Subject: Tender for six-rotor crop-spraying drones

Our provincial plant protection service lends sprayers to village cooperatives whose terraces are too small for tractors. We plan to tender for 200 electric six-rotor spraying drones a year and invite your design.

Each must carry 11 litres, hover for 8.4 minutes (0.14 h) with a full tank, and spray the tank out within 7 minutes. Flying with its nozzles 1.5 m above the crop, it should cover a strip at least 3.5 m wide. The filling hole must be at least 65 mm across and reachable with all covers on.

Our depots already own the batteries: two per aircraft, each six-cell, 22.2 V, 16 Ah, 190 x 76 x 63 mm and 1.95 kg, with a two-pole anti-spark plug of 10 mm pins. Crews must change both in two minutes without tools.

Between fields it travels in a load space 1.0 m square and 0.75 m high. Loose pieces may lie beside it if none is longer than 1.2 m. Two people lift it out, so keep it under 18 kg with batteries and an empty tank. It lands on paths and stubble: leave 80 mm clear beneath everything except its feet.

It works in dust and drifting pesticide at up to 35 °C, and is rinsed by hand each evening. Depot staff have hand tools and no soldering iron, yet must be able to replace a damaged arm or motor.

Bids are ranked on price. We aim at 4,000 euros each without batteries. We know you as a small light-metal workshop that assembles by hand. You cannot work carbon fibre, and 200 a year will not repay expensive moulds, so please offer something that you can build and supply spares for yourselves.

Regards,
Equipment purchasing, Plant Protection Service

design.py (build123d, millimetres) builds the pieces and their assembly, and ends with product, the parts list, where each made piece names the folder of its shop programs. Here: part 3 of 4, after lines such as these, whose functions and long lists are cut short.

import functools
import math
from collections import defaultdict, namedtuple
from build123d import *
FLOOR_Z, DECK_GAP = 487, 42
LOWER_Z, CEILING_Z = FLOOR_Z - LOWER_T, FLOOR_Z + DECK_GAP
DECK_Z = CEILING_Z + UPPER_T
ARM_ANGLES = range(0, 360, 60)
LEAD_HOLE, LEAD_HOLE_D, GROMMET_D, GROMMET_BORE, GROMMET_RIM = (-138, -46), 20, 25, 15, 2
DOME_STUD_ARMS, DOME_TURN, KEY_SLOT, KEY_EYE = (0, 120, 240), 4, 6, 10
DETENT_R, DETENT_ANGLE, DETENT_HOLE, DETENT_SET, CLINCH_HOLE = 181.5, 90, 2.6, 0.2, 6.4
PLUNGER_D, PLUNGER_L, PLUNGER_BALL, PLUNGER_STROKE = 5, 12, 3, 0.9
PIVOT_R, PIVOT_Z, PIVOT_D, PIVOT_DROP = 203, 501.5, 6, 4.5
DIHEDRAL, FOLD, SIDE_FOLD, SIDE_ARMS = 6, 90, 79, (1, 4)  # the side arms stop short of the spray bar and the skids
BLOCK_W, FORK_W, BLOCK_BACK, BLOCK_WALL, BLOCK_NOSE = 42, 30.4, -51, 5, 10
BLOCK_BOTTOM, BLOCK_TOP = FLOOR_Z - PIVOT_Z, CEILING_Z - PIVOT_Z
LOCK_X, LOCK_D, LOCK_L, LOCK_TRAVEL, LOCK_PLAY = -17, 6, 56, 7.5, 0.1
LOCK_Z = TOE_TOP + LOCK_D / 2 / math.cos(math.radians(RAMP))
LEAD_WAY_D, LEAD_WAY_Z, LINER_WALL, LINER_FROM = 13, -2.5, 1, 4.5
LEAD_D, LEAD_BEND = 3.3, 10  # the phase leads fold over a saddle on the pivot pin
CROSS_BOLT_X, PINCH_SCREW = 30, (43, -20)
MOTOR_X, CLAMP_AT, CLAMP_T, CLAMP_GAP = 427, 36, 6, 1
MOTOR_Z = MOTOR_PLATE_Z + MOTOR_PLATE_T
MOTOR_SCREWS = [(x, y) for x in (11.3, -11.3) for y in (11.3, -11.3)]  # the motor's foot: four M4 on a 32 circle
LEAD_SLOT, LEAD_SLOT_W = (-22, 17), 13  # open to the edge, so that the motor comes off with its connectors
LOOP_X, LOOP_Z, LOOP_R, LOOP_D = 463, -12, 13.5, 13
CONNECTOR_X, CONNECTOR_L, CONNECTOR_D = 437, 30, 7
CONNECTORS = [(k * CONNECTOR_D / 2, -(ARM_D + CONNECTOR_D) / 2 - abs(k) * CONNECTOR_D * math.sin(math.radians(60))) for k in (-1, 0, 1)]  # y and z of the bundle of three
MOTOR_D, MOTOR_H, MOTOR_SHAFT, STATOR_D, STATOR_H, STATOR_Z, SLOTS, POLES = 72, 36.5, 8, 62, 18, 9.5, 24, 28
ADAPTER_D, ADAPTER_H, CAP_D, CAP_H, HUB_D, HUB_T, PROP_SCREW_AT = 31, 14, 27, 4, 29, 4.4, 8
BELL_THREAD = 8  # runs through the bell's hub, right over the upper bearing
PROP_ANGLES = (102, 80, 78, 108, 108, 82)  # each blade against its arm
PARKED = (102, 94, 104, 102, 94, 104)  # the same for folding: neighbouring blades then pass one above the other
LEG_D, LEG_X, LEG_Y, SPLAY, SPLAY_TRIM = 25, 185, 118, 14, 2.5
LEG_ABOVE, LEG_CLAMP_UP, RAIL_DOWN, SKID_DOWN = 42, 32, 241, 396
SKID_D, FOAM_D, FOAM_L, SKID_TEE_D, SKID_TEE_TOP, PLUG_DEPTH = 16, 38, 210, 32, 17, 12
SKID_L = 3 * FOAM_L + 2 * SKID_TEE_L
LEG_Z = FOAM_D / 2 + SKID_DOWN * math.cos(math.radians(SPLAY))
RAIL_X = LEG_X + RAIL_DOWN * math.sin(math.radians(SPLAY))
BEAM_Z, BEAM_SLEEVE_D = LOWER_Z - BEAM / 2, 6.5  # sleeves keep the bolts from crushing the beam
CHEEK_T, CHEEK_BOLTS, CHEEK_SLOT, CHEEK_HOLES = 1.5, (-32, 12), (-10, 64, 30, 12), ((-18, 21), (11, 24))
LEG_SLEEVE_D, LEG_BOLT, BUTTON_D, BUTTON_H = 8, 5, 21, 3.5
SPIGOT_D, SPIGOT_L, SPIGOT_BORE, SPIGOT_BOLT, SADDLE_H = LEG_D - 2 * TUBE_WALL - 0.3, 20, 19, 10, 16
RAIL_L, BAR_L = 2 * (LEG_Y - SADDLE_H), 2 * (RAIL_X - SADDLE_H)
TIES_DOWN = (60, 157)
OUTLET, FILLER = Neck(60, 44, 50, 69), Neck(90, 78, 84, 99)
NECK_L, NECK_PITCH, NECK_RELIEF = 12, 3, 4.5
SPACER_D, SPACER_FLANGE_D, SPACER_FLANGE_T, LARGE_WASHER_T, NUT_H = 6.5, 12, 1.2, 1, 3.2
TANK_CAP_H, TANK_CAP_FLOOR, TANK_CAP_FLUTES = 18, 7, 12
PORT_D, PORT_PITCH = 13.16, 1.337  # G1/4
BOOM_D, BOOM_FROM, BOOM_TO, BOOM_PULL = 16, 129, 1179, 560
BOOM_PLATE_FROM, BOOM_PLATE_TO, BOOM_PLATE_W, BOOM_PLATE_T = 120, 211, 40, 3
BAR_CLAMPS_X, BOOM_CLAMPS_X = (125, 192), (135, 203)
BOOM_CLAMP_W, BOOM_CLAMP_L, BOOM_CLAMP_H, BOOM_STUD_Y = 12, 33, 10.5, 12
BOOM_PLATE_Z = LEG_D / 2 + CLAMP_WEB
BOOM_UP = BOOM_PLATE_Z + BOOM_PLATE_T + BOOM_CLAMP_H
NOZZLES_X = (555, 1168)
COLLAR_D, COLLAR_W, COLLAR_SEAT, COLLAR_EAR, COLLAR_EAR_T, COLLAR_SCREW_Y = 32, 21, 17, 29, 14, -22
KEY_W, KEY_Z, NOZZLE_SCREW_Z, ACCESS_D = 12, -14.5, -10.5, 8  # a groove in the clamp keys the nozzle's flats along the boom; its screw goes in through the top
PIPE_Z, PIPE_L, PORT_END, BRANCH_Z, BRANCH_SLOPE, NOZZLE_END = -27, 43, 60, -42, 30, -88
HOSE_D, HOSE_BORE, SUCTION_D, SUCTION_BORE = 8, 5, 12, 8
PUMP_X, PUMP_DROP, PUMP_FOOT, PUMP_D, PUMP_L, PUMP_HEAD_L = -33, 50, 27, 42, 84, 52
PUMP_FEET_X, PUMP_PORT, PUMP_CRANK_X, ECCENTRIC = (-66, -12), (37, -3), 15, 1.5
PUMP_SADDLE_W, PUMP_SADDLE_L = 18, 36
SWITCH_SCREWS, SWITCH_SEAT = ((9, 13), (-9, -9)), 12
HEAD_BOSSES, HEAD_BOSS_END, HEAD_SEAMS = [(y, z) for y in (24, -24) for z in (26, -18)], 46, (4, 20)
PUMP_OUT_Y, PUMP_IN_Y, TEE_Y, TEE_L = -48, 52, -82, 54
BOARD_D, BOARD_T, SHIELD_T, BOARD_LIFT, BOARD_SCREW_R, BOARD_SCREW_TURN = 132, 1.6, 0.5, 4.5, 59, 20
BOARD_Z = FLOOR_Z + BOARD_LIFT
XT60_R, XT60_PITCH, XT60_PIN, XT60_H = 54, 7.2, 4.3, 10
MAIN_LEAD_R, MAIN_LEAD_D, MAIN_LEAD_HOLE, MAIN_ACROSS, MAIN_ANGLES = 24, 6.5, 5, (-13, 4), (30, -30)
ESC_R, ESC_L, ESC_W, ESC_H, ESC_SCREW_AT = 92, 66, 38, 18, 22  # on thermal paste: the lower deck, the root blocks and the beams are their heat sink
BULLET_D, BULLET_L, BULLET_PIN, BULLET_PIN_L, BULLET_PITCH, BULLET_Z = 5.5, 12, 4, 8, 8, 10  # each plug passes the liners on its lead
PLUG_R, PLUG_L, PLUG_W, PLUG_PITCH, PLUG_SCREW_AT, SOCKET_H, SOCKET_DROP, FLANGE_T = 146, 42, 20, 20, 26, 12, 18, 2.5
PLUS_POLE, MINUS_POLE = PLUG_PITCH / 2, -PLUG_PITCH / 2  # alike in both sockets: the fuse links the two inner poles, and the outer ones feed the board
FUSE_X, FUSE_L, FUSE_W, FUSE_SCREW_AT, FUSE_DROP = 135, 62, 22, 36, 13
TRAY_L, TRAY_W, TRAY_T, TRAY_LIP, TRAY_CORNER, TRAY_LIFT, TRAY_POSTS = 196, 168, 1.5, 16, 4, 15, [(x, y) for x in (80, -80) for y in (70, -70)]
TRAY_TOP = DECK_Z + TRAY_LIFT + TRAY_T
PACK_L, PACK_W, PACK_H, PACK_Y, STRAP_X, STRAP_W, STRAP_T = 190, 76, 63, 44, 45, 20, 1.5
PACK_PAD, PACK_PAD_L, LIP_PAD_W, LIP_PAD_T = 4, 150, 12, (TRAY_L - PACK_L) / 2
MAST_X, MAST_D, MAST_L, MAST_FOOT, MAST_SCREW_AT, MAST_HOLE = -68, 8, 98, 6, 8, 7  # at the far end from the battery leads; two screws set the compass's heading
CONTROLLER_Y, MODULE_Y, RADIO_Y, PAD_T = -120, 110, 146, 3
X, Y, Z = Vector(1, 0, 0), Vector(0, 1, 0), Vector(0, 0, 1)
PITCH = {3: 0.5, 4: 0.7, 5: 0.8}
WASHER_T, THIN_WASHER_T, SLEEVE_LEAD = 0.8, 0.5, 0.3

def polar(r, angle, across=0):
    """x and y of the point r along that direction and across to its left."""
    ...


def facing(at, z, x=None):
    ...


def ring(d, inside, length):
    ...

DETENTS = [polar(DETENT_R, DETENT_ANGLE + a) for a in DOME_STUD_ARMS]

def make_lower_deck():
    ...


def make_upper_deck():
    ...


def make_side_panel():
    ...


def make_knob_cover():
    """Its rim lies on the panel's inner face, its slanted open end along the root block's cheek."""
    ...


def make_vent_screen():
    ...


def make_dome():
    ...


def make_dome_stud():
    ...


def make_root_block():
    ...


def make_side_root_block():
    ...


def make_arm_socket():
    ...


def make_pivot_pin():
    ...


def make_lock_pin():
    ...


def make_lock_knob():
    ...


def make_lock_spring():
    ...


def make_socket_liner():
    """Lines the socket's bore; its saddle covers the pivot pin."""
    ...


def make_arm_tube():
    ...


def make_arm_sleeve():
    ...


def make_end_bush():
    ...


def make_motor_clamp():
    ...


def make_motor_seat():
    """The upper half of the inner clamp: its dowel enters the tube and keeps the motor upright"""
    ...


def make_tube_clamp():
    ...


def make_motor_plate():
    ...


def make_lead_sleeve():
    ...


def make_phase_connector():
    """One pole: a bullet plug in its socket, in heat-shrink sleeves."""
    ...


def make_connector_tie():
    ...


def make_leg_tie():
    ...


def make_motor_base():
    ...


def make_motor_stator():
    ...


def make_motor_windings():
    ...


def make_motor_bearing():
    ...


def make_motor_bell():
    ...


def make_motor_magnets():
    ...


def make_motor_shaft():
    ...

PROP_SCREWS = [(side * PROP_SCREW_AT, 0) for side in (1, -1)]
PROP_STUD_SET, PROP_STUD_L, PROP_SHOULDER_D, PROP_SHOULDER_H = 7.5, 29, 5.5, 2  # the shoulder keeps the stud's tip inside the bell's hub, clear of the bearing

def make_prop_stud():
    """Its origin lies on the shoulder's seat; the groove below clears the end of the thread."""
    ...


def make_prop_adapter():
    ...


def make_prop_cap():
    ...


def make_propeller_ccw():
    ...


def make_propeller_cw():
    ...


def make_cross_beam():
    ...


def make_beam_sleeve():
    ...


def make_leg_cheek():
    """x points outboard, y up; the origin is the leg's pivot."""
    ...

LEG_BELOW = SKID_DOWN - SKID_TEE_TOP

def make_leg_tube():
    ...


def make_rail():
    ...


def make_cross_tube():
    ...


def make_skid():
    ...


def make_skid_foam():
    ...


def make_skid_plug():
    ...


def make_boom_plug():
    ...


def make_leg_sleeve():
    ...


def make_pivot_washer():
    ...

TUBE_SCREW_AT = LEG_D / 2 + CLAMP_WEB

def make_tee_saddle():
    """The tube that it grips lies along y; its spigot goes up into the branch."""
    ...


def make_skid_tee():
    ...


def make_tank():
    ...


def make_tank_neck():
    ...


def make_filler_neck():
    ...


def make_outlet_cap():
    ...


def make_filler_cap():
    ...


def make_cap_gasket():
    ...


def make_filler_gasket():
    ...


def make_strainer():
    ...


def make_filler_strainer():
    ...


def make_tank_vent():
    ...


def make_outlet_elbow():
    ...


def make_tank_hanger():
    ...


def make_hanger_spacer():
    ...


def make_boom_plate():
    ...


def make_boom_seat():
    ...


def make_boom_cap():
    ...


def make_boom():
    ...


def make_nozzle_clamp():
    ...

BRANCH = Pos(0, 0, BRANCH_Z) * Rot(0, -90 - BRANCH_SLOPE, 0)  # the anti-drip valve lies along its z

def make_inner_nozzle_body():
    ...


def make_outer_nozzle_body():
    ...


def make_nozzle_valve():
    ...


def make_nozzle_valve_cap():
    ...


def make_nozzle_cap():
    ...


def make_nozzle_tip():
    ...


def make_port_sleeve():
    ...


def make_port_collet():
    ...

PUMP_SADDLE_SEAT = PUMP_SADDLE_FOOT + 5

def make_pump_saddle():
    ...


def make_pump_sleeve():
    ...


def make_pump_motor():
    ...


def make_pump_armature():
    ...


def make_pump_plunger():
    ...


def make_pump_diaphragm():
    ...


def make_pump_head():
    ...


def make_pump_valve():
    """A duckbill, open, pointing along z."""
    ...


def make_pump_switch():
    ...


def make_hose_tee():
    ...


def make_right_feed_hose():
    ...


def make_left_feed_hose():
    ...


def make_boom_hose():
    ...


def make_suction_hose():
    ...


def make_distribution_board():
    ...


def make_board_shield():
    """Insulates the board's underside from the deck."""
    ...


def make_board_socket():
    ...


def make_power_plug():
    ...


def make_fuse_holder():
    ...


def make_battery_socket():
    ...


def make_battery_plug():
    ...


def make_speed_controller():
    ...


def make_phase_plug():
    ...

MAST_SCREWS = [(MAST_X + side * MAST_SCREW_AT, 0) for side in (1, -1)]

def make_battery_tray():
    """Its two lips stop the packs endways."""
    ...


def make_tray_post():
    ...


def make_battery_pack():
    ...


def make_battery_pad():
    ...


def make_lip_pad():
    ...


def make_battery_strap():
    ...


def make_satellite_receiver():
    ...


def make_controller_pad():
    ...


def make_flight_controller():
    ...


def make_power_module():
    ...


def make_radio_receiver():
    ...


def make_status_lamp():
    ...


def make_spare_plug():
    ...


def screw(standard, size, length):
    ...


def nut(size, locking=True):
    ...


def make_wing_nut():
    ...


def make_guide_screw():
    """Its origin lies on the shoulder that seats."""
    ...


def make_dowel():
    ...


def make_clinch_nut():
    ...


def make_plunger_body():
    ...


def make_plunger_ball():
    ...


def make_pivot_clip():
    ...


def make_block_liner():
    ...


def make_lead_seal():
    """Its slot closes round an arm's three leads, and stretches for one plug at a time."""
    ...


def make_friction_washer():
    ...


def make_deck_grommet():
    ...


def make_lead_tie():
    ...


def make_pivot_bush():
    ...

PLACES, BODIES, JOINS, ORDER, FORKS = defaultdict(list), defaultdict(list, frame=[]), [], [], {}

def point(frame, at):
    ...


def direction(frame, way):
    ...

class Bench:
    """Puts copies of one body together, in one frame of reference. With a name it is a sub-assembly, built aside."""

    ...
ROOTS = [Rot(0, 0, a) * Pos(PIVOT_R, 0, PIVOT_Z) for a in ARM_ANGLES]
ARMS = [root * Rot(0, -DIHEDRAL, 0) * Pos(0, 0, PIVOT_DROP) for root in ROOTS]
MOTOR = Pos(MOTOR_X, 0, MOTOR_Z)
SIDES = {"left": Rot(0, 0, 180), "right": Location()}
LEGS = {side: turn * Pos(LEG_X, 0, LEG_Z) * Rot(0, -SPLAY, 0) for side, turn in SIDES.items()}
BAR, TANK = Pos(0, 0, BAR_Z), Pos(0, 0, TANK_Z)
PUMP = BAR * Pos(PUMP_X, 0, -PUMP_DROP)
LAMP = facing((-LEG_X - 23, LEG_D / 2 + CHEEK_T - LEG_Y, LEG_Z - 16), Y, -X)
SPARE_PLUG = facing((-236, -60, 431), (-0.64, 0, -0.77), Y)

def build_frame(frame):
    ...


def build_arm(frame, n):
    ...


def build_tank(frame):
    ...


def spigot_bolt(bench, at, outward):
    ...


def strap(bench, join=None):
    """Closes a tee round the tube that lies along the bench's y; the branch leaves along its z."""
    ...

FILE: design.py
def build_leg_frame(frame, side):
    half = LEG_D / 2 + CHEEK_T
    for end in (1, -1):
        bracket = frame.at(SIDES[side] * Pos(LEG_X, end * LEG_Y, LEG_Z))
        for way in (1, -1):
            bracket.put("Leg cheek", facing((0, way * (half - CHEEK_T / 2) + CHEEK_T / 2, 0), -Y, X), -Z if way != end else Y * way, 20)
        for x in CHEEK_BOLTS:
            bracket.screw("Screw M4x35", (x, end * half, BEAM_Z - LEG_Z), Y * end, "Lock nut M4", 2 * half)

    gear = Bench(f"{side} legs", LEGS[side], f"{side} legs")
    rail = gear.put("Rail", facing((0, -RAIL_L / 2, -RAIL_DOWN), Y, Z))
    for end in (1, -1):
        leg = gear.at(Pos(0, end * LEG_Y, 0))
        tee = leg.at(facing((0, 0, -RAIL_DOWN), Y * -end, X))
        saddle = tee.put("Tee saddle", way=-Z, travel=30, join=(rail, "glue"))
        spigot_bolt(leg, (0, -end * (SADDLE_H + SPIGOT_BOLT), -RAIL_DOWN), Z)
        pipe = leg.put("Leg tube", Pos(0, 0, -LEG_BELOW), Y * end, 40, (saddle, "clamp"))
        strap(tee, (pipe, "clamp"))
        for up in (0, LEG_CLAMP_UP):
            leg.put("Leg sleeve", facing((0, -LEG_D / 2, up), Y), Y * end, 30, (pipe, "glue"))
        leg.put("Skid tee", Pos(0, 0, -SKID_DOWN), -Z, 30, (pipe, "glue"))
        spigot_bolt(leg, (0, 0, SPIGOT_BOLT - LEG_BELOW), Y * -end)
    low = gear.at(facing((0, 0, -SKID_DOWN), Y, X))
    middle = low.put("Skid foam", Pos(0, 0, -FOAM_L / 2), X, 50)
    skid = low.put("Skid", Pos(0, 0, -SKID_L / 2), Z, SKID_L, (middle, "glue"))
    for end in (1, -1):
        low.screw("Button screw M3x30", (SKID_TEE_D / 2, 0, end * LEG_Y), X)
        low.put("Skid foam", facing((0, 0, end * (SKID_L / 2 - FOAM_L)), Z * end), Z * end, FOAM_L + 10, (skid, "glue"))
        low.put("Skid plug", facing((0, 0, end * (SKID_L / 2 - PLUG_DEPTH)), Z * end), Z * end, 20, (skid, "press"))

    frame.at(SIDES[side]).fit(gear, X, 120)
    for end in (1, -1):
        pivot, outward = frame.at(LEGS[side] * Pos(0, end * LEG_Y, 0)), Y * end
        pivot.put("Pivot washer", facing(outward * half, outward), outward, 20)
        pivot.screw("Bright screw M5x40", outward * (half + BUTTON_H), outward, "Lock nut M5", 2 * half + BUTTON_H)
        pivot.at(body=gear.body).screw("Button screw M5x40", outward * half + Z * LEG_CLAMP_UP, outward, "Lock nut M5", 2 * half)


def build_spray_bar(frame):
    bar = Bench("spray bar", BAR, "spray bar")
    pipe = bar.put("Cross tube", facing((-BAR_L / 2, 0, 0), X, Y))
    for turn in SIDES.values():
        half = bar.at(turn)
        half.put("Tee saddle", facing((RAIL_X, 0, 0), -X, Z), X, 30, (pipe, "glue"))
        spigot_bolt(half, (BAR_L / 2 - SPIGOT_BOLT, 0, 0), -Y)
        shelf = Bench(bar.body, half.frame, f"boom shelf {len(PLACES['Boom plate']) + 1}")
        shelf.put("Boom plate", Pos(0, 0, BOOM_PLATE_Z))
        for x in BOOM_CLAMPS_X:
            shelf.put("Boom seat", facing((x - BOOM_CLAMP_W / 2, 0, BOOM_UP), X, -Y), Z, 20)
            for y in (BOOM_STUD_Y, -BOOM_STUD_Y):
                shelf.screw("Bright screw M4x30", (x, y, BOOM_PLATE_Z), -Z)
        for x in BAR_CLAMPS_X:
            for side in (1, -1):
                half.put("Tube clamp", facing((x - CLAMP_T / 2, 0, 0), X, Y * side), Z * side, 30)
        half.fit(shelf, Z, 40)
        for x in BAR_CLAMPS_X:
            for y in (TUBE_SCREW_AT, -TUBE_SCREW_AT):
                half.screw("Screw M3x40", (x, y, BOOM_PLATE_Z + BOOM_PLATE_T), Z, "Lock nut M3", 2 * BOOM_PLATE_Z + BOOM_PLATE_T)

    pump, (x, z) = Bench(bar.body, PUMP, "pump"), PUMP_PORT
    pump.step([pump.copy("Pump motor"), pump.copy("Pump head"), pump.copy("Pump switch"), pump.copy("Pump diaphragm", Pos(PUMP_CRANK_X, 0, 0)),
               pump.copy("Pump valve", Pos(x, 8, 8)), pump.copy("Pump valve", facing((x, -8, 17), -Z)),
               pump.copy("Pump armature", body="pump shaft"), pump.copy("Pump plunger", body="pump plunger")])
    JOINS.extend([f"Pump valve-{n}", "Pump head-1", "press"] for n in (1, 2))
    for y, up in SWITCH_SCREWS:
        pump.screw("Screw M3x20", (PUMP_HEAD_L + SWITCH_SEAT, y, up), X)
    for y, up in HEAD_BOSSES:
        pump.screw("Button screw M3x10", (HEAD_BOSS_END, y, up), X)
    pump.put("Hose tee", facing((x, PUMP_OUT_Y, z), -Y, X), -Y, 20)
    for x in PUMP_FEET_X:
        pump.put("Pump saddle", Pos(x, 0, PUMP_DROP), Z, 20)
        pump.screw("Button screw M4x10", (x, 0, PUMP_DROP + PUMP_SADDLE_SEAT), Z)
    bar.fit(pump, -Z, 40)
    for x in PUMP_FEET_X:
        bar.put("Pump sleeve", facing((PUMP_X + x, -PUMP_SADDLE_L / 2, 0), Y), -Y, 45)
        for way in (-Y, Y):
            bar.put("Washer M4", facing(X * (PUMP_X + x) + way * PUMP_SADDLE_L / 2, way), way, 12)
        bar.screw("Button screw M4x45", (PUMP_X + x, -PUMP_SADDLE_L / 2 - WASHER_T, 0), -Y, "Lock nut M4", PUMP_SADDLE_L + 2 * WASHER_T)
    frame.fit(bar, X, 60)


def build_boom(frame, side):
    sign = 1 if side == "right" else -1
    boom = Bench(f"{side} boom", BAR * Pos(0, 0, BOOM_UP), f"{side} boom")
    pipe = boom.put("Boom", facing((sign * BOOM_FROM, 0, 0), X * sign))
    for x, way in ((BOOM_FROM + PLUG_DEPTH, -sign), (BOOM_TO - PLUG_DEPTH, sign)):
        boom.put("Boom plug", facing((sign * x, 0, 0), X * way), X * way, 20, (pipe, "press"))
    for x, kind in zip(NOZZLES_X, ("Inner", "Outer")):
        unit = Bench(boom.body, boom.frame * Pos(sign * x, 0, 0), f"{side} {kind.lower()} nozzle")
        unit.put("Nozzle clamp")
        JOINS.append([f"Nozzle clamp-{len(PLACES['Nozzle clamp'])}", pipe, "clamp"])
        nozzle = unit.at(SIDES[side] if kind == "Outer" else Location())
        parts = [nozzle.copy(f"{kind} nozzle body"), nozzle.copy("Nozzle valve", BRANCH), nozzle.copy("Nozzle valve cap", BRANCH),
                 nozzle.copy("Nozzle cap", Pos(0, 0, NOZZLE_END)), nozzle.copy("Nozzle tip", Pos(0, 0, NOZZLE_END))]
        for way in (-1, 1) if kind == "Inner" else (-1,):
            parts += [nozzle.copy("Port sleeve", facing((way * PIPE_L, 0, PIPE_Z), X * way)), nozzle.copy("Port collet", facing((way * (PORT_END - 5), 0, PIPE_Z), X * way))]
        nozzle.step(parts, -Z, 20)
        unit.put("Button screw M4x10", Pos(0, 0, NOZZLE_SCREW_Z), Z, 40)
        boom.fit(unit, X * sign, BOOM_TO - x + 30)
        for way in (Z, -Z):
            boom.put("Washer M3", facing(Vector(sign * x, COLLAR_SCREW_Y) + way * COLLAR_EAR_T / 2, way), way, 8)
        boom.screw("Screw M3x20", (sign * x, COLLAR_SCREW_Y, COLLAR_EAR_T / 2 + THIN_WASHER_T), Z, "Lock nut M3", COLLAR_EAR_T + 2 * THIN_WASHER_T)
    boom.put("Boom hose", facing((sign * (NOZZLES_X[0] + PIPE_L), 0, PIPE_Z), X * sign), in_place="threaded")  # push-in collets grip both ends

    bar = Bench("spray bar", BAR * SIDES[side] * Pos(0, 0, BOOM_UP))
    bar.fit(boom, X, 150)
    for x in BOOM_CLAMPS_X:
        bar.put("Boom cap", facing((x - BOOM_CLAMP_W / 2, 0, 0), X, Y), Z, 25)
        for y in (BOOM_STUD_Y, -BOOM_STUD_Y):
            bar.put("Wave washer M4", Pos(x, y, BOOM_CLAMP_H), Z, 15)
            bar.put("Wing nut", Pos(x, y, BOOM_CLAMP_H + THIN_WASHER_T) * Rot(0, 0, x - 2 * y), Z, 15)
    Bench("spray bar").put(f"{side.capitalize()} feed hose", join=("Hose tee-1", "press"), in_place="threaded")


def build_electrics(frame):
    deck = frame.at(Pos(0, 0, DECK_Z))
    pad = deck.put("Controller pad", Pos(0, CONTROLLER_Y, 0), Z, 30, ("Upper deck-1", "glue"))
    deck.put("Flight controller", Pos(0, CONTROLLER_Y, PAD_T), Z, 30, (pad, "glue"))
    deck.put("Power module", Pos(0, MODULE_Y, 0), Z, 30, ("Upper deck-1", "glue"))
    deck.put("Radio receiver", Pos(0, RADIO_Y, 0), Z, 30, ("Upper deck-1", "glue"))
    shelf = Bench("frame", Pos(0, 0, TRAY_TOP), "tray")
    tray = shelf.put("Battery tray", Pos(0, 0, -TRAY_T))
    shelf.put("Satellite receiver", Pos(MAST_X, 0, 0), Z, 20)
    for x, y in MAST_SCREWS:
        shelf.screw("Button screw M3x8", (x, y, -TRAY_T), -Z)
    frame.fit(shelf, Z, 40)
    for x, y in TRAY_POSTS:
        frame.screw("Button screw M3x8", (x, y, TRAY_TOP), Z)
    for side in (1, -1):
        frame.put("Battery pad", Pos(0, side * PACK_Y, TRAY_TOP), Z, 20, (tray, "glue"))
        frame.put("Lip pad", facing((side * TRAY_L / 2, 0, TRAY_TOP - TRAY_T + TRAY_LIP - LIP_PAD_W / 2), X * -side, Y), X * -side, 10, (tray, "glue"))
    packs = [frame.put("Battery pack", Pos(0, side * PACK_Y, TRAY_TOP + PACK_PAD), path=[[0, 0, 20], [0, side * 120, 0]]) for side in (1, -1)]
    for side in (1, -1):
        band = frame.put("Battery strap", Pos(side * STRAP_X, 0, TRAY_TOP), join=(tray, "tie"), in_place="wound")
        JOINS.extend([band, pack, "tie"] for pack in packs)
    for n, a in enumerate(MAIN_ANGLES, 1):
        deck.put("Battery plug", Rot(0, 0, a) * Pos(PLUG_R, 0, SOCKET_H), Z, 30, (f"Battery socket-{n}", "press"))
    frame.put("Status lamp", LAMP, Y, 20, ("Leg cheek-2", "glue"))
    frame.put("Spare plug", SPARE_PLUG, -X, 30)
    for down in TIES_DOWN:
        Bench("left legs", LEGS["left"]).put("Leg tie", Pos(0, LEG_Y, -down), join=("Leg tube-1", "tie"), in_place="tied")


def build():
    frame = Bench("frame")
    build_frame(frame)
    for n in range(1, 7):
        build_arm(frame, n)
    build_tank(frame)
    build_leg_frame(frame, "left")
    build_spray_bar(frame)
    build_leg_frame(frame, "right")
    for side, turn in SIDES.items():
        strap(Bench("spray bar", BAR * turn * facing((RAIL_X, 0, 0), -X, Z)))  # clamps the rail, about which the bar turns when the legs are trued
        build_boom(frame, side)
    frame.put("Suction hose", join=("Outlet elbow-1", "press"), in_place="threaded")
    build_electrics(frame)
    for n, (arm, angle) in enumerate(zip(ARMS, PROP_ANGLES), 1):
        hub, (colour, hand) = Bench(f"rotor {n}", arm * MOTOR * Rot(0, 0, angle) * Pos(0, 0, MOTOR_H)), ("Silver", "CCW") if n % 2 else ("Black", "CW")
        hub.put(f"{colour} adapter", way=Z, travel=30)
        hub.put(f"Propeller {hand}", Pos(0, 0, ADAPTER_H + HUB_T / 2), Z, 30)
        hub.put(f"{colour} prop cap", Pos(0, 0, ADAPTER_H + HUB_T), Z, 20)
        for x, y in PROP_SCREWS:
            hub.put("Lock nut M4", Pos(x, y, ADAPTER_H + HUB_T + CAP_H), Z, 12)
    frame.put("Dome", Pos(0, 0, DECK_Z), Z, 160, turn={"at": [0, 0, DECK_Z], "axis": [0, 0, 1], "angle": -DOME_TURN})
    detent = frame.at(Pos(*DETENTS[0], DECK_Z - DETENT_SET))
    detent.step([detent.copy("Plunger body"), detent.copy("Plunger ball")], -Z, 15)  # set against the dome, once

# Supply rails
#   44.4 V (50.4 charged), 90 A in loaded hover, 270 A for seconds: two 6S packs of 400 A in series through a 200 A fuse, each on its anti-spark plug,
#     by 8 AWG to the board. The leads run beside their returns and cross once, for the compass's sake. In flight the packs' protection warns, and doesn't open.
#     Six 60 A, 60 V speed controllers (J2 to J7, 12 AWG, 45 A at most) feed the motors through three 14 AWG leads each, with bullet plugs at both ends.
#     The power module hangs on J8, behind the 1 A fuse F2.
#   12 V, 3 A: fuse F1 and converter U1 on the board. U2 decodes the pump's pulses, and Q1 switches the pump (J9, 2.5 A); J10 feeds the spare plug.
#   5 V, 3 A: the power module feeds the flight controller, and through it the radio, the satellite receiver and the lamp.
# Signals: one loom from the flight controller to the board (J11) carries the six throttles (J12 to J17) and the pump's pulses.
# Each kind of lead has a pole count of its own, so none fits another's socket: throttles 2, power module 3, pump 4, spare outlet 6, loom 8.
# Stop: the transmitter's motor cut and the failsafe zero all seven; the battery plugs isolate. The motors have no brake or encoder.
def cable(d, finish, *runs):
    """Each run is a body, a frame of reference and stations (x, y, z) or ((x, y, z), direction) in it."""
    stations = [(body, Vector(point(frame, at)), way and direction(frame, way)) for body, frame, *places in runs for at, way in [p if len(p) == 2 else (p, None) for p in places]]
    through = []
    for k, (body, at, way) in enumerate(stations):
        ahead, behind = stations[min(k + 1, len(stations) - 1)][1] - at, at - stations[max(k - 1, 0)][1]
        mean = sum((v.normalized() for v in (ahead, behind) if v.length), Vector())
        through.append([body, list(at), way or [round(v, 4) for v in mean.normalized()]])
    return {"d": d, "finish": finish, "through": through}


SLACK_AT, SLACK_RISE = range(70, 420, 40), 7  # the phase leads wave in the tube: 25 of slack, where the fold draws out 16
SIGNAL_R, SIGNAL_TURN = 55, -17  # the throttle sockets on the board
BOARD_SOCKETS = {"module": (4, 37), "pump": (-33, -13), "spare": (-38, 3), "loom": (0, -37)}
POLE_PITCH = 2  # of the board's sealed sockets (JST JWPF); two rows stand twice that apart
RED, BLACK = "red rubber", "black rubber"


def cables():
    world, board, leads = Location(), Pos(0, 0, BOARD_Z + BOARD_T), []
    deck, esc_top = Pos(0, 0, DECK_Z), ESC_H - BOARD_LIFT - BOARD_T
    for n, (angle, root, arm) in enumerate(zip(ARM_ANGLES, ROOTS, ARMS), 1):
        sector, (over_x, over_z) = Rot(0, 0, angle) * board, polar(LEAD_BEND, 110)
        for k, (_, under) in zip((-1, 0, 1), CONNECTORS):
            y, x, loop = k * CONNECTOR_D / 2, MOTOR_X + LEAD_SLOT[0] + 3.4 * k, LOOP_R if k else LEAD_BEND
            leads.append(cable(LEAD_D, BLACK, ("frame", root, ((ESC_R + ESC_W / 2 + BULLET_L - PIVOT_R, k * BULLET_PITCH, BLOCK_BOTTOM + BULLET_Z), X),
                                               *[((at, y, LEAD_WAY_Z), X) for at in (BLOCK_BACK - 1, BLOCK_BACK + BLOCK_WALL + 1)], ((over_x, y, over_z), (over_z, 0, -over_x))),
                               (f"arm {n}", arm, ((0, y, LEAD_BEND - PIVOT_DROP), X), ((CROSS_BOLT_X, y, 4.5), X), *[((at, y, SLACK_RISE * (-1) ** m), X) for m, at in enumerate(SLACK_AT)],
                                *[((at, y, LOOP_Z + loop), X) for at in (LOOP_X - 15, LOOP_X)], ((LOOP_X + loop, y, LOOP_Z), -Z),
                                ((LOOP_X, y, LOOP_Z - loop), -X), ((CONNECTOR_X + CONNECTOR_L / 2, y, under if k else under - 1.2), -X))))
            leads.append(cable(LEAD_D, "#e3d2c3 plastic", (f"arm {n}", arm, ((x, LEAD_SLOT[1], MOTOR_Z + STATOR_Z - 2.5), -Z), ((x, LEAD_SLOT[1], 0), -Z),
                                                           ((x + 1, 11, under + 5), (0.6, -1, -1)), ((CONNECTOR_X - CONNECTOR_L / 2, y, under), X))))
        for k, colour in ((1, RED), (-1, BLACK)):
            y = k * XT60_PITCH / 2
            leads.append(cable(4, colour, ("frame", sector, ((XT60_R, y, 2 * XT60_H), Z), ((XT60_R + 13, y, 2 * XT60_H + 13), X), ((XT60_R + 26, y, 2 * XT60_H), -Z), ((XT60_R + 26, y, esc_top), -Z))))
        x, y = polar(SIGNAL_R, SIGNAL_TURN)
        leads.append(cable(1.8, "white plastic", ("frame", sector, ((x, y, 0), Z), ((x, y, 20), Z), ((x + 13, y + 2, 33), X), ((x + 26, y + 4, 20), -Z), ((x + 26, y + 4, esc_top), -Z))))

    spoke, top, high, face = Rot(0, 0, MAIN_ANGLES[0]), DECK_Z + 30, CEILING_Z - 7, PLUG_R - PLUG_W / 2
    beside_fuse, (plus, minus), low = FUSE_X - (FUSE_W + MAIN_LEAD_D) / 2 - 1, MAIN_ACROSS, high - MAIN_LEAD_D - 0.5
    to_the_pad = lambda across: ("frame", spoke, ((MAIN_LEAD_R + 26, across, low), -X), ((MAIN_LEAD_R, across, BOARD_Z + BOARD_T), -Z))
    leads.append(cable(MAIN_LEAD_D, RED, ("frame", spoke, ((face, PLUS_POLE, high + 1), -X), ((95, plus, high + 1), -X)), to_the_pad(plus)))
    leads.append(cable(MAIN_LEAD_D, BLACK, ("frame", Rot(0, 0, MAIN_ANGLES[1]), ((face, MINUS_POLE, high), -X)),
                       ("frame", world, ((102, -57, high), Y), ((beside_fuse, -5, high - 2), Y), ((beside_fuse, 37, low), Y)),
                       ("frame", spoke, ((102, minus, low), -X)), to_the_pad(minus)))  # crosses under the plus lead: the fields of the two loops cancel
    for angle, side in zip(MAIN_ANGLES, (1, -1)):
        leads.append(cable(MAIN_LEAD_D, RED, ("frame", Rot(0, 0, angle), ((PLUG_R - 6, -side * PLUG_L / 2, high), Y * -side)), ("frame", world, ((FUSE_X + 6, side * FUSE_L / 2, high), Y * -side))))
        for pole, core in ((PLUS_POLE, RED), (MINUS_POLE, BLACK)):
            x, y = polar(PLUG_R, angle, pole)
            leads.append(cable(MAIN_LEAD_D, core, ("frame", world, ((PACK_L / 2, y - side * 6, top + 26), X), ((x, y, top), -Z))))

    x, y = BOARD_SOCKETS["loom"]
    leads.append(cable(3, "grey plastic", ("frame", board, ((x, y, 0), Z), ((x, y, 12), Z)), ("frame", deck, ((-30, -66, -12), (-0.6, -0.75, 0.2)), ((-52, -96, 0), (-0.2, -0.6, 0.75)), ((-48, CONTROLLER_Y + 4, 12), (0.6, -0.8, 0)), ((-33.5, CONTROLLER_Y - 2, 12), X))))
    x, y = BOARD_SOCKETS["module"]
    for k, colour in ((1, RED), (-1, BLACK)):
        leads.append(cable(1.8, colour, ("frame", board, ((x + k * POLE_PITCH, y, 0), Z), ((x + k * POLE_PITCH, y, 12), Z)), ("frame", deck, ((35 + k, 64, -12), (0.6, 0.75, 0.2)), ((60 + k, 94, 0), (0.2, 0.6, 0.75)), ((54, 109 + k, 7), (-0.8, 0.6, 0)), ((25, MODULE_Y + 4 + k, 7), -X))))
    leads.append(cable(3, BLACK, ("frame", deck, ((20, MODULE_Y - 17, 5), -Y), ((20, -70, 5), -Y), ((20, CONTROLLER_Y + 24, 8), -Y))))
    leads.append(cable(2, BLACK, ("frame", deck, ((-23, RADIO_Y, 5), -X), ((-33, RADIO_Y - 10, 5), -Y), ((-33, 95, 5), -Y), ((-20, 60, 5), -Y), ((-20, -70, 5), -Y), ((-20, CONTROLLER_Y + 24, 8), -Y))))
    leads.append(cable(2, BLACK, ("frame", deck, ((MAST_X, 0, TRAY_LIFT + TRAY_T + MAST_L), -Z), ((MAST_X, 0, TRAY_LIFT), -Z), ((MAST_X + 5, -6, 4), (0.64, -0.77, 0)), ((-12, -70, 5), -Y), ((-12, CONTROLLER_Y + 24, 8), -Y))))

    hx, hy = LEAD_HOLE
    down_the_hole = lambda dx, dy: ("frame", world, ((hx + dx + 22, hy + dy, FLOOR_Z + 28), -X), ((hx + dx, hy + dy, FLOOR_Z + 7), -Z), ((hx + dx, hy + dy, LOWER_Z), -Z))
    x, y = BOARD_SOCKETS["pump"]
    beside = -LEG_D / 2 - 2.3
    leads.append(cable(4.4, BLACK, ("frame", board, ((x, y, 0), Z), ((x - 16, y - 12, 24), (-0.85, -0.5, 0))), down_the_hole(0, -3),
                       ("frame", world, (-152, -64, 455), (-168, -88, 418), (-172, -98, 378)),
                       ("left legs", LEGS["left"], ((beside, LEG_Y, -TIES_DOWN[0]), -Z), ((beside, LEG_Y, -TIES_DOWN[1]), -Z)),
                       ("spray bar", PUMP, (-180, -80, 64), (-160, -34, 48), (-125, -18, 30), ((-PUMP_L, -4, 8), X))))
    x, y = BOARD_SOCKETS["spare"]
    for k, colour in ((1, RED), (-1, BLACK)):
        leads.append(cable(2.4, colour, ("frame", board, ((x, y - k * POLE_PITCH, 0), Z), ((x - 14, y - 22 - k, 28), (-0.7, -0.7, 0))), down_the_hole(1.4 * k, 2.5),
                           ("frame", world, (-165, -52 + 1.5 * k, 468), (-205, -58 + 1.5 * k, 460)), ("frame", SPARE_PLUG, ((0, 1.5 * k, 0), Z))))
    leads.append(cable(2, BLACK, ("frame", deck, ((-33.5, CONTROLLER_Y + 12, 12), -X), ((-56, -92, 0), (-0.3, 0.5, -0.8)), (-90, -62, -14)), down_the_hole(-4.4, 0),
                       ("frame", world, (-175, -66, 455), (-212, -84, 425)), ("frame", LAMP, ((2, 12, 14), -Y))))
    return leads


# ---------------------------------------------------------------- the parts list
def made(material, finish, folder=None, **more):
    return {"folder": folder, "material": material, "finish": finish, **more}


def bought(name, material, finish, grams, *threads, **more):
    """Each thread is (male, diameter, pitch, from, to)."""
    listed = [dict(zip(("male", "d", "pitch", "from", "to"), thread)) for thread in threads]
    return {"bought": name, "material": material, "finish": finish, "grams": grams, **({"threads": listed} if listed else {}), **more}


# Every screw or propeller stud that ends in a tapped hole is set with threadlocker
SCREWS = {  # name: standard, finish
    "Screw": ("ISO4762", "blackened steel"), "Button screw": ("ISO7380", "blackened steel"),
    "Bright screw": ("ISO7380", "stainless steel"), "Bright cap screw": ("ISO4762", "stainless steel"),
}


def screw_sizes(name):
    kind, _, code = name.rpartition(" M")
    return SCREWS[kind][0], *map(int, code.split("x"))


ALU, HARD_ALU, ANODISED = "aluminium 6061-T6", "aluminium 7075-T6", "black anodised"
MOTOR_UNIT = "brushless outrunner motor 6218, 170 KV, 24N28P, 44.4 V 840 W, 1900 W for seconds, two 698 bearings"
PUMP_UNIT = "DC motor with diaphragm pump head and pressure switch, 12 V 30 W, 3 l/min at 3 bar"
NOZZLE_UNIT = "anti-drip spray nozzle, 110 degree fan 015, push-in ports for 8 mm hose, head with two flats and a brass insert M4"
PLUNGER_UNIT = "ball plunger M5 x 12, slot, stainless, 6 to 12 N"
NECK_THREADS = {neck: [{"male": True, "d": neck.thread, "pitch": NECK_PITCH, "from": [0, 0, 0], "to": [0, 0, NECK_L]}] for neck in (OUTLET, FILLER)}
CAP_THREADS = {neck: [{"male": False, "d": neck.thread, "pitch": NECK_PITCH, "from": [0, 0, TANK_CAP_H - TANK_CAP_FLOOR], "to": [0, 0, NECK_RELIEF]}] for neck in (OUTLET, FILLER)}
PORT_THREAD = (True, PORT_D, PORT_PITCH, [0, 0, 0], [0, 0, -7])
PIECES = {
    **{name: made(ALU, ANODISED) for name in ("Lower deck", "Upper deck", "Root block", "Side root block", "Arm socket", "Motor seat", "Motor clamp", "Tube clamp", "Cross beam",
                                              "Tee saddle", "Skid tee", "Hanger spacer", "Boom plate", "Dome stud")},
    **{name: made(HARD_ALU, ANODISED) for name in ("Motor plate", "Leg cheek", "Arm tube", "Leg tube", "Rail", "Cross tube", "Skid", "Boom")},
    "Battery tray": made("aluminium 5052-H32", ANODISED), "Side panel": made("phenolic laminate", "#1b1b1d plastic"),
    "Board shield": made("PC", "clear"), "Socket liner": made("PA12", "black plastic"),
    "Knob cover": made("PA12", "black plastic"), "Lead seal": made("rubber EPDM", "black rubber"),
    "Prop stud": made("alloy steel 42CrMo4", "yellow zinc steel", threads=[{"male": True, "d": 4, "pitch": PITCH[4], "from": [0, 0, start], "to": [0, 0, end]} for start, end in ((-1, -PROP_STUD_SET), (20, PROP_STUD_L))]),
    **{name: made(ALU, "red anodised") for name in ("Lock knob", "Boom seat", "Boom cap")},
    **{name: made(ALU, "aluminium") for name in ("End bush", "Arm sleeve", "Leg sleeve", "Beam sleeve", "Pump sleeve", "Pivot washer")},
    "Silver adapter": made(ALU, "aluminium", "prop_adapter"), "Black adapter": made(ALU, ANODISED, "prop_adapter"),
    "Silver prop cap": made(ALU, "aluminium", "prop_cap"), "Black prop cap": made(ALU, ANODISED, "prop_cap"),
    "Dome": made("ASA", "black plastic"),
    "Pivot pin": made("alloy steel 42CrMo4", "yellow zinc steel"), "Lock pin": made("stainless steel 420", "stainless steel"), "Lock spring": made("stainless steel 304", "stainless steel"),
    "Skid foam": made("foam", "#2a2a2a foam"),
    "Tank": made("HDPE", "#e4e3de plastic"), "Tank hanger": made(ALU, "blue anodised"),
    "Tank neck": made("HDPE", "#e4e3de plastic", threads=NECK_THREADS[OUTLET]), "Filler neck": made("HDPE", "#e4e3de plastic", threads=NECK_THREADS[FILLER]),
    "Outlet cap": made("PP", "#f08010 plastic", "tank_cap", threads=CAP_THREADS[OUTLET]), "Filler cap": made("PP", "black plastic", threads=CAP_THREADS[FILLER]),
    "Cap gasket": made("rubber FKM", "black rubber"), "Filler gasket": made("rubber FKM", "black rubber"),
    "Nozzle clamp": made("PA6", "black plastic"), "Pump saddle": made("PA6", "black plastic"),
    "Distribution board": made("FR4", "green"),
    "Motor base": bought(MOTOR_UNIT, "aluminium", ANODISED, 48, *[(False, 4, 0.7, [x, y, 0], [x, y, 7]) for x, y in MOTOR_SCREWS]),
    "Motor stator": bought(MOTOR_UNIT, "silicon steel", "steel", 138), "Motor windings": bought(MOTOR_UNIT, "copper", "copper", 73),
    "Motor bearing": bought(MOTOR_UNIT, "bearing steel", "steel", 7), "Motor shaft": bought(MOTOR_UNIT, "stainless steel", "stainless steel", 16),
    "Motor bell": bought(MOTOR_UNIT, "aluminium and steel", ANODISED, 62, *[(False, 4, 0.7, [x, y, MOTOR_H], [x, y, MOTOR_H - BELL_THREAD]) for x, y in PROP_SCREWS]),
    "Motor magnets": bought(MOTOR_UNIT, "neodymium magnet", "nickel", 42),
    **{f"Propeller {hand}": bought(f"carbon propeller 22 x 7.5 inch, {hand}, balanced, 7000 rpm, 8 mm bore", "carbon and epoxy on a foam core", "#3a3836 plastic", 56) for hand in ("CCW", "CW")},
    "Speed controller": bought("brushless speed controller 60 A, 6 to 14 cells, 60 V, potted in a finned case", "aluminium", ANODISED, 74, *[(False, 3, 0.5, [0, s * ESC_SCREW_AT, 0], [0, s * ESC_SCREW_AT, 8]) for s in (1, -1)]),
    "Battery pack": bought("lithium polymer battery pack 6S 22.2 V 16 Ah 25C, 400 A, with protection board and thermistor", "lithium polymer", "grey plastic", 1950),
    "Battery strap": bought("hook-and-loop battery strap 20 x 550", "webbing", "black fabric", 10, flexible=True),
    "Battery socket": bought("two-pole panel socket, 10 mm pins, 180 A, 300 A for seconds", "PA6", "black plastic", 32),
    "Battery plug": bought("two-pole anti-spark plug, 10 mm pins, 180 A, 300 A for seconds", "PA6", "black plastic", 30),
    "Fuse holder": bought("bolt-down fuse 200 A 58 V in a covered panel holder", "PA6", "black plastic", 40),
    "Board socket": bought("XT60 board socket, 60 A", "brass in PA6", "yellow plastic", 4), "Power plug": bought("XT60 plug, 60 A", "PA6", "yellow plastic", 4),
    "Spare plug": bought("XT60 cable socket, 60 A", "PA6", "#c9952a plastic", 4),
    "Phase connector": bought("bullet connector pair 4 mm, 60 A, in heat-shrink sleeves", "brass in PVC", "#1660b8 plastic", 3),
    "Phase plug": bought("bullet plug 4 mm, 60 A, in a heat-shrink sleeve", "brass in PVC", "black plastic", 1.2),
    "Lead sleeve": bought("braided cable sleeve 13 mm", "braided fabric", "black fabric", 1, flexible=True),
    **{f"{place} tie": bought("cable tie 3.6 x 140, nylon, 180 N", "PA6", "black plastic", 0.5, flexible=True) for place in ("Connector", "Leg", "Lead")},
    "Flight controller": bought("flight controller with gyroscopes, accelerometers and barometer, 5 V 3 W", "aluminium", ANODISED, 87),
    "Controller pad": bought("self-adhesive damping pad 60 x 38 x 3", "foam", "grey foam", 1),
    "Power module": bought("power module, 60 V in, 5 V 3 A out", "ABS", "black plastic", 40), "Radio receiver": bought("radio receiver 2.4 GHz, 5 V 0.5 W", "ABS", "black plastic", 14),
    "Satellite receiver": bought("satellite receiver and compass on a mast, 5 V 0.5 W", "ABS", "white plastic", 45, *[(False, 3, 0.5, [s * MAST_SCREW_AT, 0, 0], [s * MAST_SCREW_AT, 0, MAST_FOOT]) for s in (1, -1)]),
    "Status lamp": bought("three-colour LED status lamp, 5 V 0.5 W", "PC", "black plastic", 16),
    "Pump motor": bought(PUMP_UNIT, "steel", "black paint", 230, *[(False, 4, 0.7, [x, 0, PUMP_FOOT], [x, 0, PUMP_FOOT - 7]) for x in PUMP_FEET_X]),
    "Pump armature": bought(PUMP_UNIT, "copper on steel", "copper", 150), "Pump plunger": bought(PUMP_UNIT, "acetal", "white plastic", 2),
    "Pump head": bought(PUMP_UNIT, "PP", "#cfcbb8 plastic", 110, (False, PORT_D, PORT_PITCH, [PUMP_PORT[0], PUMP_OUT_Y, PUMP_PORT[1]], [PUMP_PORT[0], PUMP_OUT_Y + 9, PUMP_PORT[1]]),
                        *[(False, 3, 0.5, [PUMP_HEAD_L, y, z], [PUMP_HEAD_L - 9, y, z]) for y, z in SWITCH_SCREWS], *[(False, 3, 0.5, [HEAD_BOSS_END, y, z], [HEAD_BOSS_END - 12, y, z]) for y, z in HEAD_BOSSES]),
    "Pump diaphragm": bought(PUMP_UNIT, "rubber FKM", "black rubber", 1.5), "Pump valve": bought(PUMP_UNIT, "rubber FKM", "black rubber", 0.4), "Pump switch": bought(PUMP_UNIT, "PA6", "black plastic", 18),
    **{f"{kind} nozzle body": bought(NOZZLE_UNIT, "PP", "black plastic", 28, (False, 4, 0.7, [0, 0, KEY_Z], [0, 0, KEY_Z - 7.5])) for kind in ("Inner", "Outer")},
    "Nozzle valve": bought(NOZZLE_UNIT, "rubber FKM", "black rubber", 1), "Nozzle valve cap": bought(NOZZLE_UNIT, "PP", "black plastic", 6),
    "Nozzle cap": bought(NOZZLE_UNIT, "acetal", "#15803a plastic", 6), "Nozzle tip": bought(NOZZLE_UNIT, "acetal", "#15803a plastic", 1),
    "Port sleeve": bought(NOZZLE_UNIT, "brass", "brass", 5), "Port collet": bought(NOZZLE_UNIT, "acetal", "#1c2fa8 plastic", 0.5),
    "Hose tee": bought("push-in branch tee G1/4 with sealing ring, 8 mm hose, 10 bar", "PBT", "black plastic", 22, PORT_THREAD),
    "Outlet elbow": bought("push-in elbow fitting G1/4 with sealing ring, 12 mm hose, 10 bar", "PBT", "black plastic", 26, PORT_THREAD),
    "Tank vent": bought("breather plug G1/4", "PP", "black plastic", 3, PORT_THREAD), "Strainer": bought("tank strainer 44 mm, 50 mesh", "stainless steel 304", "stainless steel", 6),
    "Filler strainer": bought("strainer basket 78 x 30, 30 mesh", "PP", "white plastic", 9),
    **{name: bought("polyurethane hose 8 x 5", "TPU", "#b9b9b6 plastic", 20, flexible=True, tube=HOSE_D) for name in ("Left feed hose", "Right feed hose", "Boom hose")},
    "Suction hose": bought("polyurethane hose 12 x 8", "TPU", "#b9b9b6 plastic", 20, flexible=True, tube=SUCTION_D),
    **{f"{tube} plug": bought(f"ribbed tube plug for {inside} mm bore", "rubber", "black rubber", 2) for tube, inside in (("Skid", 13), ("Boom", 14.4))},
    "Block liner": bought("PVC cable sleeving 11 x 1, cut as a bush", "PVC", "black plastic", 0.5), "Vent screen": bought("self-adhesive splash-proof vent membrane 40 mm", "PTFE fabric", "black fabric", 0.2),
    "Deck grommet": bought("closed rubber grommet for a 20 mm hole, 20 x 15, 1.5 mm panel, 1 mm membrane", "rubber", "black rubber", 2.1, flexible=True),
    "Friction washer": bought("flat rubber washer 12.2 x 18 x 1.5", "rubber EPDM", "black rubber", 0.25),
    "Battery pad": bought("self-adhesive anti-slip pad 150 x 76 x 4", "foam", "black foam", 5), "Lip pad": bought("self-adhesive foam strip 160 x 12 x 3", "foam", "black foam", 0.6),
    "Pivot bush": bought("flanged plain bush 6 x 8 x 6, flange 12, plastic", "filled pa6 with solid lubricant", "dark grey plastic", 0.3),
    "Tray post": bought("hexagon standoff M3 x 15, female-female, 5.5 across flats, brass", "brass", "brass", 2.6, *[(False, 3, 0.5, [0, 0, z], [0, 0, TRAY_LIFT / 2]) for z in (0, TRAY_LIFT)]),
    "Guide screw": bought("shoulder screw 4 x 35, M3, stainless", "stainless steel 303", "stainless steel", 4.5, (True, 3, 0.5, [0, 0, 0], [0, 0, -5])),
    "Plunger body": bought(PLUNGER_UNIT, "stainless steel 303", "stainless steel", 1.4, (True, PLUNGER_D, PITCH[PLUNGER_D], [0, 0, -PLUNGER_L], [0, 0, 0])),
    "Plunger ball": bought(PLUNGER_UNIT, "stainless steel 420", "stainless steel", 0.11),
    "Large washer M4": bought("large washer ISO7093 M4, 12 x 1", "stainless steel A2", "blackened steel", 0.8),
    **{name: {"bought": code, "finish": "stainless steel"} for name, code in {
        "Pivot clip": "DIN6799 5", "Wing nut": "DIN315 M4", "Washer M3": "ISO7089 M3", "Washer M4": "ISO7089 M4", "Wave washer M4": "DIN137 M4", "Nut M4": "ISO4032 M4",
        "Lock nut M3": "ISO10511 M3", "Lock nut M4": "ISO10511 M4", "Lock nut M5": "ISO7040 M5", "Dowel": "ISO2338 3x6", "Clinch nut": "CLINCH M5"}.items()},
}


def parts_list():
    pieces = {name: {**entry, "folder": entry["folder"] or name.lower().replace(" ", "_")} if "folder" in entry else entry for name, entry in PIECES.items()}
    for name in PLACES.keys() - pieces.keys():
        pieces[name] = {"bought": "{} M{}x{}".format(*screw_sizes(name)), "material": "stainless steel A2", "finish": SCREWS[name.rpartition(" M")[0]][1]}
    return dict(sorted(pieces.items()))


def joints():
    hinge = lambda name, on, moves, frame, axis, **more: {"name": name, "type": "hinge", "on": on, "moves": moves, "at": point(frame, (0, 0, 0)), "axis": direction(frame, axis), **more}
    slide = lambda *given, **more: {**hinge(*given, **more), "type": "slide"}
    listed = []
    for n, (root, arm) in enumerate(zip(ROOTS, ARMS), 1):
        # the side arms fold only once the booms are out
        boom = {1: {"right boom": BOOM_PULL}, 4: {"left boom": BOOM_PULL}}.get(n, {})
        listed += [
            slide(f"lock {n}", "frame", f"lock {n}", root * Pos(LOCK_X, 0, LOCK_Z), -X, range=[0, LOCK_TRAVEL]),
            hinge(f"fold {n}", "frame", f"arm {n}", root, Y, range=[0, SIDE_FOLD if boom else FOLD], holds_by=[f"Lock pin-{n}", f"Arm socket-{n}"],
                  after={**boom, f"rotor {n}": PARKED[n - 1] - PROP_ANGLES[n - 1], f"lock {n}": LOCK_TRAVEL}),
            hinge(f"rotor {n}", f"arm {n}", f"rotor {n}", arm * MOTOR, Z),
        ]
    listed += [
        hinge("left leg pivot", "frame", "left legs", LEGS["left"], Y, range=[-SPLAY_TRIM, SPLAY_TRIM], holds_by=["Leg cheek-1", "Leg sleeve-1"], lifted=True),
        hinge("right leg pivot", "frame", "right legs", LEGS["right"], Y, range=[-SPLAY_TRIM, SPLAY_TRIM], holds_by=["Leg cheek-5", "Leg sleeve-5"], lifted=True),
        hinge("bar tee", "left legs", "spray bar", BAR * Pos(-RAIL_X, 0, 0), Y, range=[-2 * SPLAY_TRIM, 2 * SPLAY_TRIM], holds_by=["Tube clamp-13", "Rail-1"], lifted=True),
        *[slide(f"{side} boom", "spray bar", f"{side} boom", BAR * turn * Pos(BOOM_FROM, 0, BOOM_UP), X, range=[0, BOOM_PULL], comes_out=True, holds_by=[f"Boom cap-{2 * n}", f"Boom-{n}"])
          for n, (side, turn) in enumerate(SIDES.items(), 1)],
        hinge("pump", "spray bar", "pump shaft", PUMP, X),
        slide("pump stroke", "spray bar", "pump plunger", PUMP * Pos(PUMP_CRANK_X, 0, 12), Z, range=[0, 2 * ECCENTRIC]),
    ]
    return listed


def show():
    spin = lambda turns: {f"rotor {n}": 360 * turns * (1 if n % 2 else -1) for n in range(1, 7)}
    folded = [n for n in range(1, 7) if n not in SIDE_ARMS]
    parked = {f"rotor {n}": PARKED[n - 1] - PROP_ANGLES[n - 1] for n in folded}
    return [
        {"move": {**parked, **{f"lock {n}": LOCK_TRAVEL for n in folded}}, "seconds": 0.4}, {"move": {f"fold {n}": FOLD for n in folded}, "seconds": 1},
        {"move": {f"fold {n}": 0 for n in folded}, "seconds": 1}, {"move": {f"lock {n}": 0 for n in folded}, "seconds": 0.2},
        {"move": spin(1), "seconds": 1}, {"move": {**spin(6), "pump": 1800}, "seconds": 3, "steady": True},
    ]


def copies(piece, shape):
    return [shape.moved(place) for place in PLACES[piece]]


if __name__ == "__main__":
    build()
    assembly = Compound(children=[
        *copies("Lower deck", make_lower_deck()),  # Lower deck
        *copies("Deck grommet", make_deck_grommet()),  # Deck grommet
        *copies("Lead tie", make_lead_tie()),  # Lead tie
        *copies("Root block", make_root_block()),  # Root block
        *copies("Side root block", make_side_root_block()),  # Side root block
        *copies("Dowel", make_dowel()),  # Dowel
        *copies("Block liner", make_block_liner()),  # Block liner
        *copies("Lead seal", make_lead_seal()),  # Lead seal
        *copies("Lock pin", make_lock_pin()),  # Lock pin
        *copies("Lock knob", make_lock_knob()),  # Lock knob
        *copies("Lock spring", make_lock_spring()),  # Lock spring
        *copies("Guide screw", make_guide_screw()),  # Guide screw
        *copies("Board shield", make_board_shield()),  # Board shield
        *copies("Distribution board", make_distribution_board()),  # Distribution board
        *copies("Board socket", make_board_socket()),  # Board socket
        *copies("Speed controller", make_speed_controller()),  # Speed controller
        *copies("Power plug", make_power_plug()),  # Power plug
        *copies("Cross beam", make_cross_beam()),  # Cross beam
        *copies("Beam sleeve", make_beam_sleeve()),  # Beam sleeve
        *copies("Side panel", make_side_panel()),  # Side panel
        *copies("Vent screen", make_vent_screen()),  # Vent screen
        *copies("Knob cover", make_knob_cover()),  # Knob cover
        *copies("Upper deck", make_upper_deck()),  # Upper deck
        *copies("Clinch nut", make_clinch_nut()),  # Clinch nut
        *copies("Dome stud", make_dome_stud()),  # Dome stud
        *copies("Tray post", make_tray_post()),  # Tray post
        *copies("Battery socket", make_battery_socket()),  # Battery socket
        *copies("Fuse holder", make_fuse_holder()),  # Fuse holder
        *copies("Arm socket", make_arm_socket()),  # Arm socket
        *copies("Pivot bush", make_pivot_bush()),  # Pivot bush
        *copies("Friction washer", make_friction_washer()),  # Friction washer
        *copies("Socket liner", make_socket_liner()),  # Socket liner
        *copies("Arm tube", make_arm_tube()),  # Arm tube
        *copies("Arm sleeve", make_arm_sleeve()),  # Arm sleeve
        *copies("End bush", make_end_bush()),  # End bush
        *copies("Motor base", make_motor_base()),  # Motor base
        *copies("Motor stator", make_motor_stator()),  # Motor stator
        *copies("Motor windings", make_motor_windings()),  # Motor windings
        *copies("Motor bearing", make_motor_bearing()),  # Motor bearing
        *copies("Motor bell", make_motor_bell()),  # Motor bell
        *copies("Motor magnets", make_motor_magnets()),  # Motor magnets
        *copies("Motor shaft", make_motor_shaft()),  # Motor shaft
        *copies("Prop stud", make_prop_stud()),  # Prop stud
        *copies("Motor plate", make_motor_plate()),  # Motor plate
        *copies("Motor seat", make_motor_seat()),  # Motor seat
        *copies("Motor clamp", make_motor_clamp()),  # Motor clamp
        *copies("Lead sleeve", make_lead_sleeve()),  # Lead sleeve
        *copies("Phase connector", make_phase_connector()),  # Phase connector
        *copies("Connector tie", make_connector_tie()),  # Connector tie
        *copies("Pivot pin", make_pivot_pin()),  # Pivot pin
        *copies("Pivot clip", make_pivot_clip()),  # Pivot clip
        *copies("Phase plug", make_phase_plug()),  # Phase plug
        *copies("Tank", make_tank()),  # Tank
        *copies("Tank neck", make_tank_neck()),  # Tank neck
        *copies("Strainer", make_strainer()),  # Strainer
        *copies("Cap gasket", make_cap_gasket()),  # Cap gasket
        *copies("Outlet cap", make_outlet_cap()),  # Outlet cap
        *copies("Outlet elbow", make_outlet_elbow()),  # Outlet elbow
        *copies("Filler neck", make_filler_neck()),  # Filler neck
        *copies("Filler strainer", make_filler_strainer()),  # Filler strainer
        *copies("Filler gasket", make_filler_gasket()),  # Filler gasket
        *copies("Filler cap", make_filler_cap()),  # Filler cap
        *copies("Tank vent", make_tank_vent()),  # Tank vent
        *copies("Hanger spacer", make_hanger_spacer()),  # Hanger spacer
        *copies("Tank hanger", make_tank_hanger()),  # Tank hanger
        *copies("Leg cheek", make_leg_cheek()),  # Leg cheek
        *copies("Rail", make_rail()),  # Rail
        *copies("Tee saddle", make_tee_saddle()),  # Tee saddle
        *copies("Leg tube", make_leg_tube()),  # Leg tube
        *copies("Tube clamp", make_tube_clamp()),  # Tube clamp
        *copies("Leg sleeve", make_leg_sleeve()),  # Leg sleeve
        *copies("Skid tee", make_skid_tee()),  # Skid tee
        *copies("Skid foam", make_skid_foam()),  # Skid foam
        *copies("Skid", make_skid()),  # Skid
        *copies("Skid plug", make_skid_plug()),  # Skid plug
        *copies("Pivot washer", make_pivot_washer()),  # Pivot washer
        *copies("Cross tube", make_cross_tube()),  # Cross tube
        *copies("Boom plate", make_boom_plate()),  # Boom plate
        *copies("Boom seat", make_boom_seat()),  # Boom seat
        *copies("Pump motor", make_pump_motor()),  # Pump motor
        *copies("Pump head", make_pump_head()),  # Pump head
        *copies("Pump switch", make_pump_switch()),  # Pump switch
        *copies("Pump diaphragm", make_pump_diaphragm()),  # Pump diaphragm
        *copies("Pump valve", make_pump_valve()),  # Pump valve
        *copies("Pump armature", make_pump_armature()),  # Pump armature
        *copies("Pump plunger", make_pump_plunger()),  # Pump plunger
        *copies("Hose tee", make_hose_tee()),  # Hose tee
        *copies("Pump saddle", make_pump_saddle()),  # Pump saddle
        *copies("Pump sleeve", make_pump_sleeve()),  # Pump sleeve
        *copies("Boom", make_boom()),  # Boom
        *copies("Boom plug", make_boom_plug()),  # Boom plug
        *copies("Nozzle clamp", make_nozzle_clamp()),  # Nozzle clamp
        *copies("Inner nozzle body", make_inner_nozzle_body()),  # Inner nozzle body
        *copies("Nozzle valve", make_nozzle_valve()),  # Nozzle valve
        *copies("Nozzle valve cap", make_nozzle_valve_cap()),  # Nozzle valve cap
        *copies("Nozzle cap", make_nozzle_cap()),  # Nozzle cap
        *copies("Nozzle tip", make_nozzle_tip()),  # Nozzle tip
        *copies("Port sleeve", make_port_sleeve()),  # Port sleeve
        *copies("Port collet", make_port_collet()),  # Port collet
        *copies("Outer nozzle body", make_outer_nozzle_body()),  # Outer nozzle body
        *copies("Boom hose", make_boom_hose()),  # Boom hose
        *copies("Boom cap", make_boom_cap()),  # Boom cap
        *copies("Wing nut", make_wing_nut()),  # Wing nut
        *copies("Left feed hose", make_left_feed_hose()),  # Left feed hose
        *copies("Right feed hose", make_right_feed_hose()),  # Right feed hose
        *copies("Suction hose", make_suction_hose()),  # Suction hose
        *copies("Controller pad", make_controller_pad()),  # Controller pad
        *copies("Flight controller", make_flight_controller()),  # Flight controller
        *copies("Power module", make_power_module()),  # Power module
        *copies("Radio receiver", make_radio_receiver()),  # Radio receiver
        *copies("Battery tray", make_battery_tray()),  # Battery tray
        *copies("Satellite receiver", make_satellite_receiver()),  # Satellite receiver
        *copies("Battery pad", make_battery_pad()),  # Battery pad
        *copies("Lip pad", make_lip_pad()),  # Lip pad
        *copies("Battery pack", make_battery_pack()),  # Battery pack
        *copies("Battery strap", make_battery_strap()),  # Battery strap
        *copies("Battery plug", make_battery_plug()),  # Battery plug
        *copies("Status lamp", make_status_lamp()),  # Status lamp
        *copies("Spare plug", make_spare_plug()),  # Spare plug
        *copies("Leg tie", make_leg_tie()),  # Leg tie
        *copies("Silver adapter", make_prop_adapter()),  # Silver adapter
        *copies("Propeller CCW", make_propeller_ccw()),  # Propeller CCW
        *copies("Silver prop cap", make_prop_cap()),  # Silver prop cap
        *copies("Black adapter", make_prop_adapter()),  # Black adapter
        *copies("Propeller CW", make_propeller_cw()),  # Propeller CW
        *copies("Black prop cap", make_prop_cap()),  # Black prop cap
        *copies("Dome", make_dome()),  # Dome
        *copies("Plunger body", make_plunger_body()),  # Plunger body
        *copies("Plunger ball", make_plunger_ball()),  # Plunger ball
        *copies("Bright cap screw M3x40", screw("ISO4762", 3, 40)),  # Bright cap screw M3x40
        *copies("Bright screw M3x14", screw("ISO7380", 3, 14)),  # Bright screw M3x14
        *copies("Bright screw M4x30", screw("ISO7380", 4, 30)),  # Bright screw M4x30
        *copies("Bright screw M4x40", screw("ISO7380", 4, 40)),  # Bright screw M4x40
        *copies("Bright screw M5x40", screw("ISO7380", 5, 40)),  # Bright screw M5x40
        *copies("Button screw M3x10", screw("ISO7380", 3, 10)),  # Button screw M3x10
        *copies("Button screw M3x30", screw("ISO7380", 3, 30)),  # Button screw M3x30
        *copies("Button screw M3x8", screw("ISO7380", 3, 8)),  # Button screw M3x8
        *copies("Button screw M4x10", screw("ISO7380", 4, 10)),  # Button screw M4x10
        *copies("Button screw M4x40", screw("ISO7380", 4, 40)),  # Button screw M4x40
        *copies("Button screw M4x45", screw("ISO7380", 4, 45)),  # Button screw M4x45
        *copies("Button screw M4x8", screw("ISO7380", 4, 8)),  # Button screw M4x8

        *copies("Button screw M5x40", screw("ISO7380", 5, 40)),  # Button screw M5x40
        *copies("Large washer M4", ring(12, 4.3, LARGE_WASHER_T)),  # Large washer M4
        *copies("Lock nut M3", nut(3)),  # Lock nut M3
        *copies("Lock nut M4", nut(4)),  # Lock nut M4
        *copies("Lock nut M5", nut(5)),  # Lock nut M5
        *copies("Nut M4", nut(4, locking=False)),  # Nut M4
        *copies("Screw M3x20", screw("ISO4762", 3, 20)),  # Screw M3x20
        *copies("Screw M3x25", screw("ISO4762", 3, 25)),  # Screw M3x25
        *copies("Screw M3x40", screw("ISO4762", 3, 40)),  # Screw M3x40
        *copies("Screw M3x45", screw("ISO4762", 3, 45)),  # Screw M3x45
        *copies("Screw M4x35", screw("ISO4762", 4, 35)),  # Screw M4x35
        *copies("Washer M3", ring(7, 3.2, THIN_WASHER_T)),  # Washer M3
        *copies("Washer M4", ring(9, 4.3, WASHER_T)),  # Washer M4
        *copies("Wave washer M4", ring(9, 4.3, THIN_WASHER_T)),  # Wave washer M4
    ])
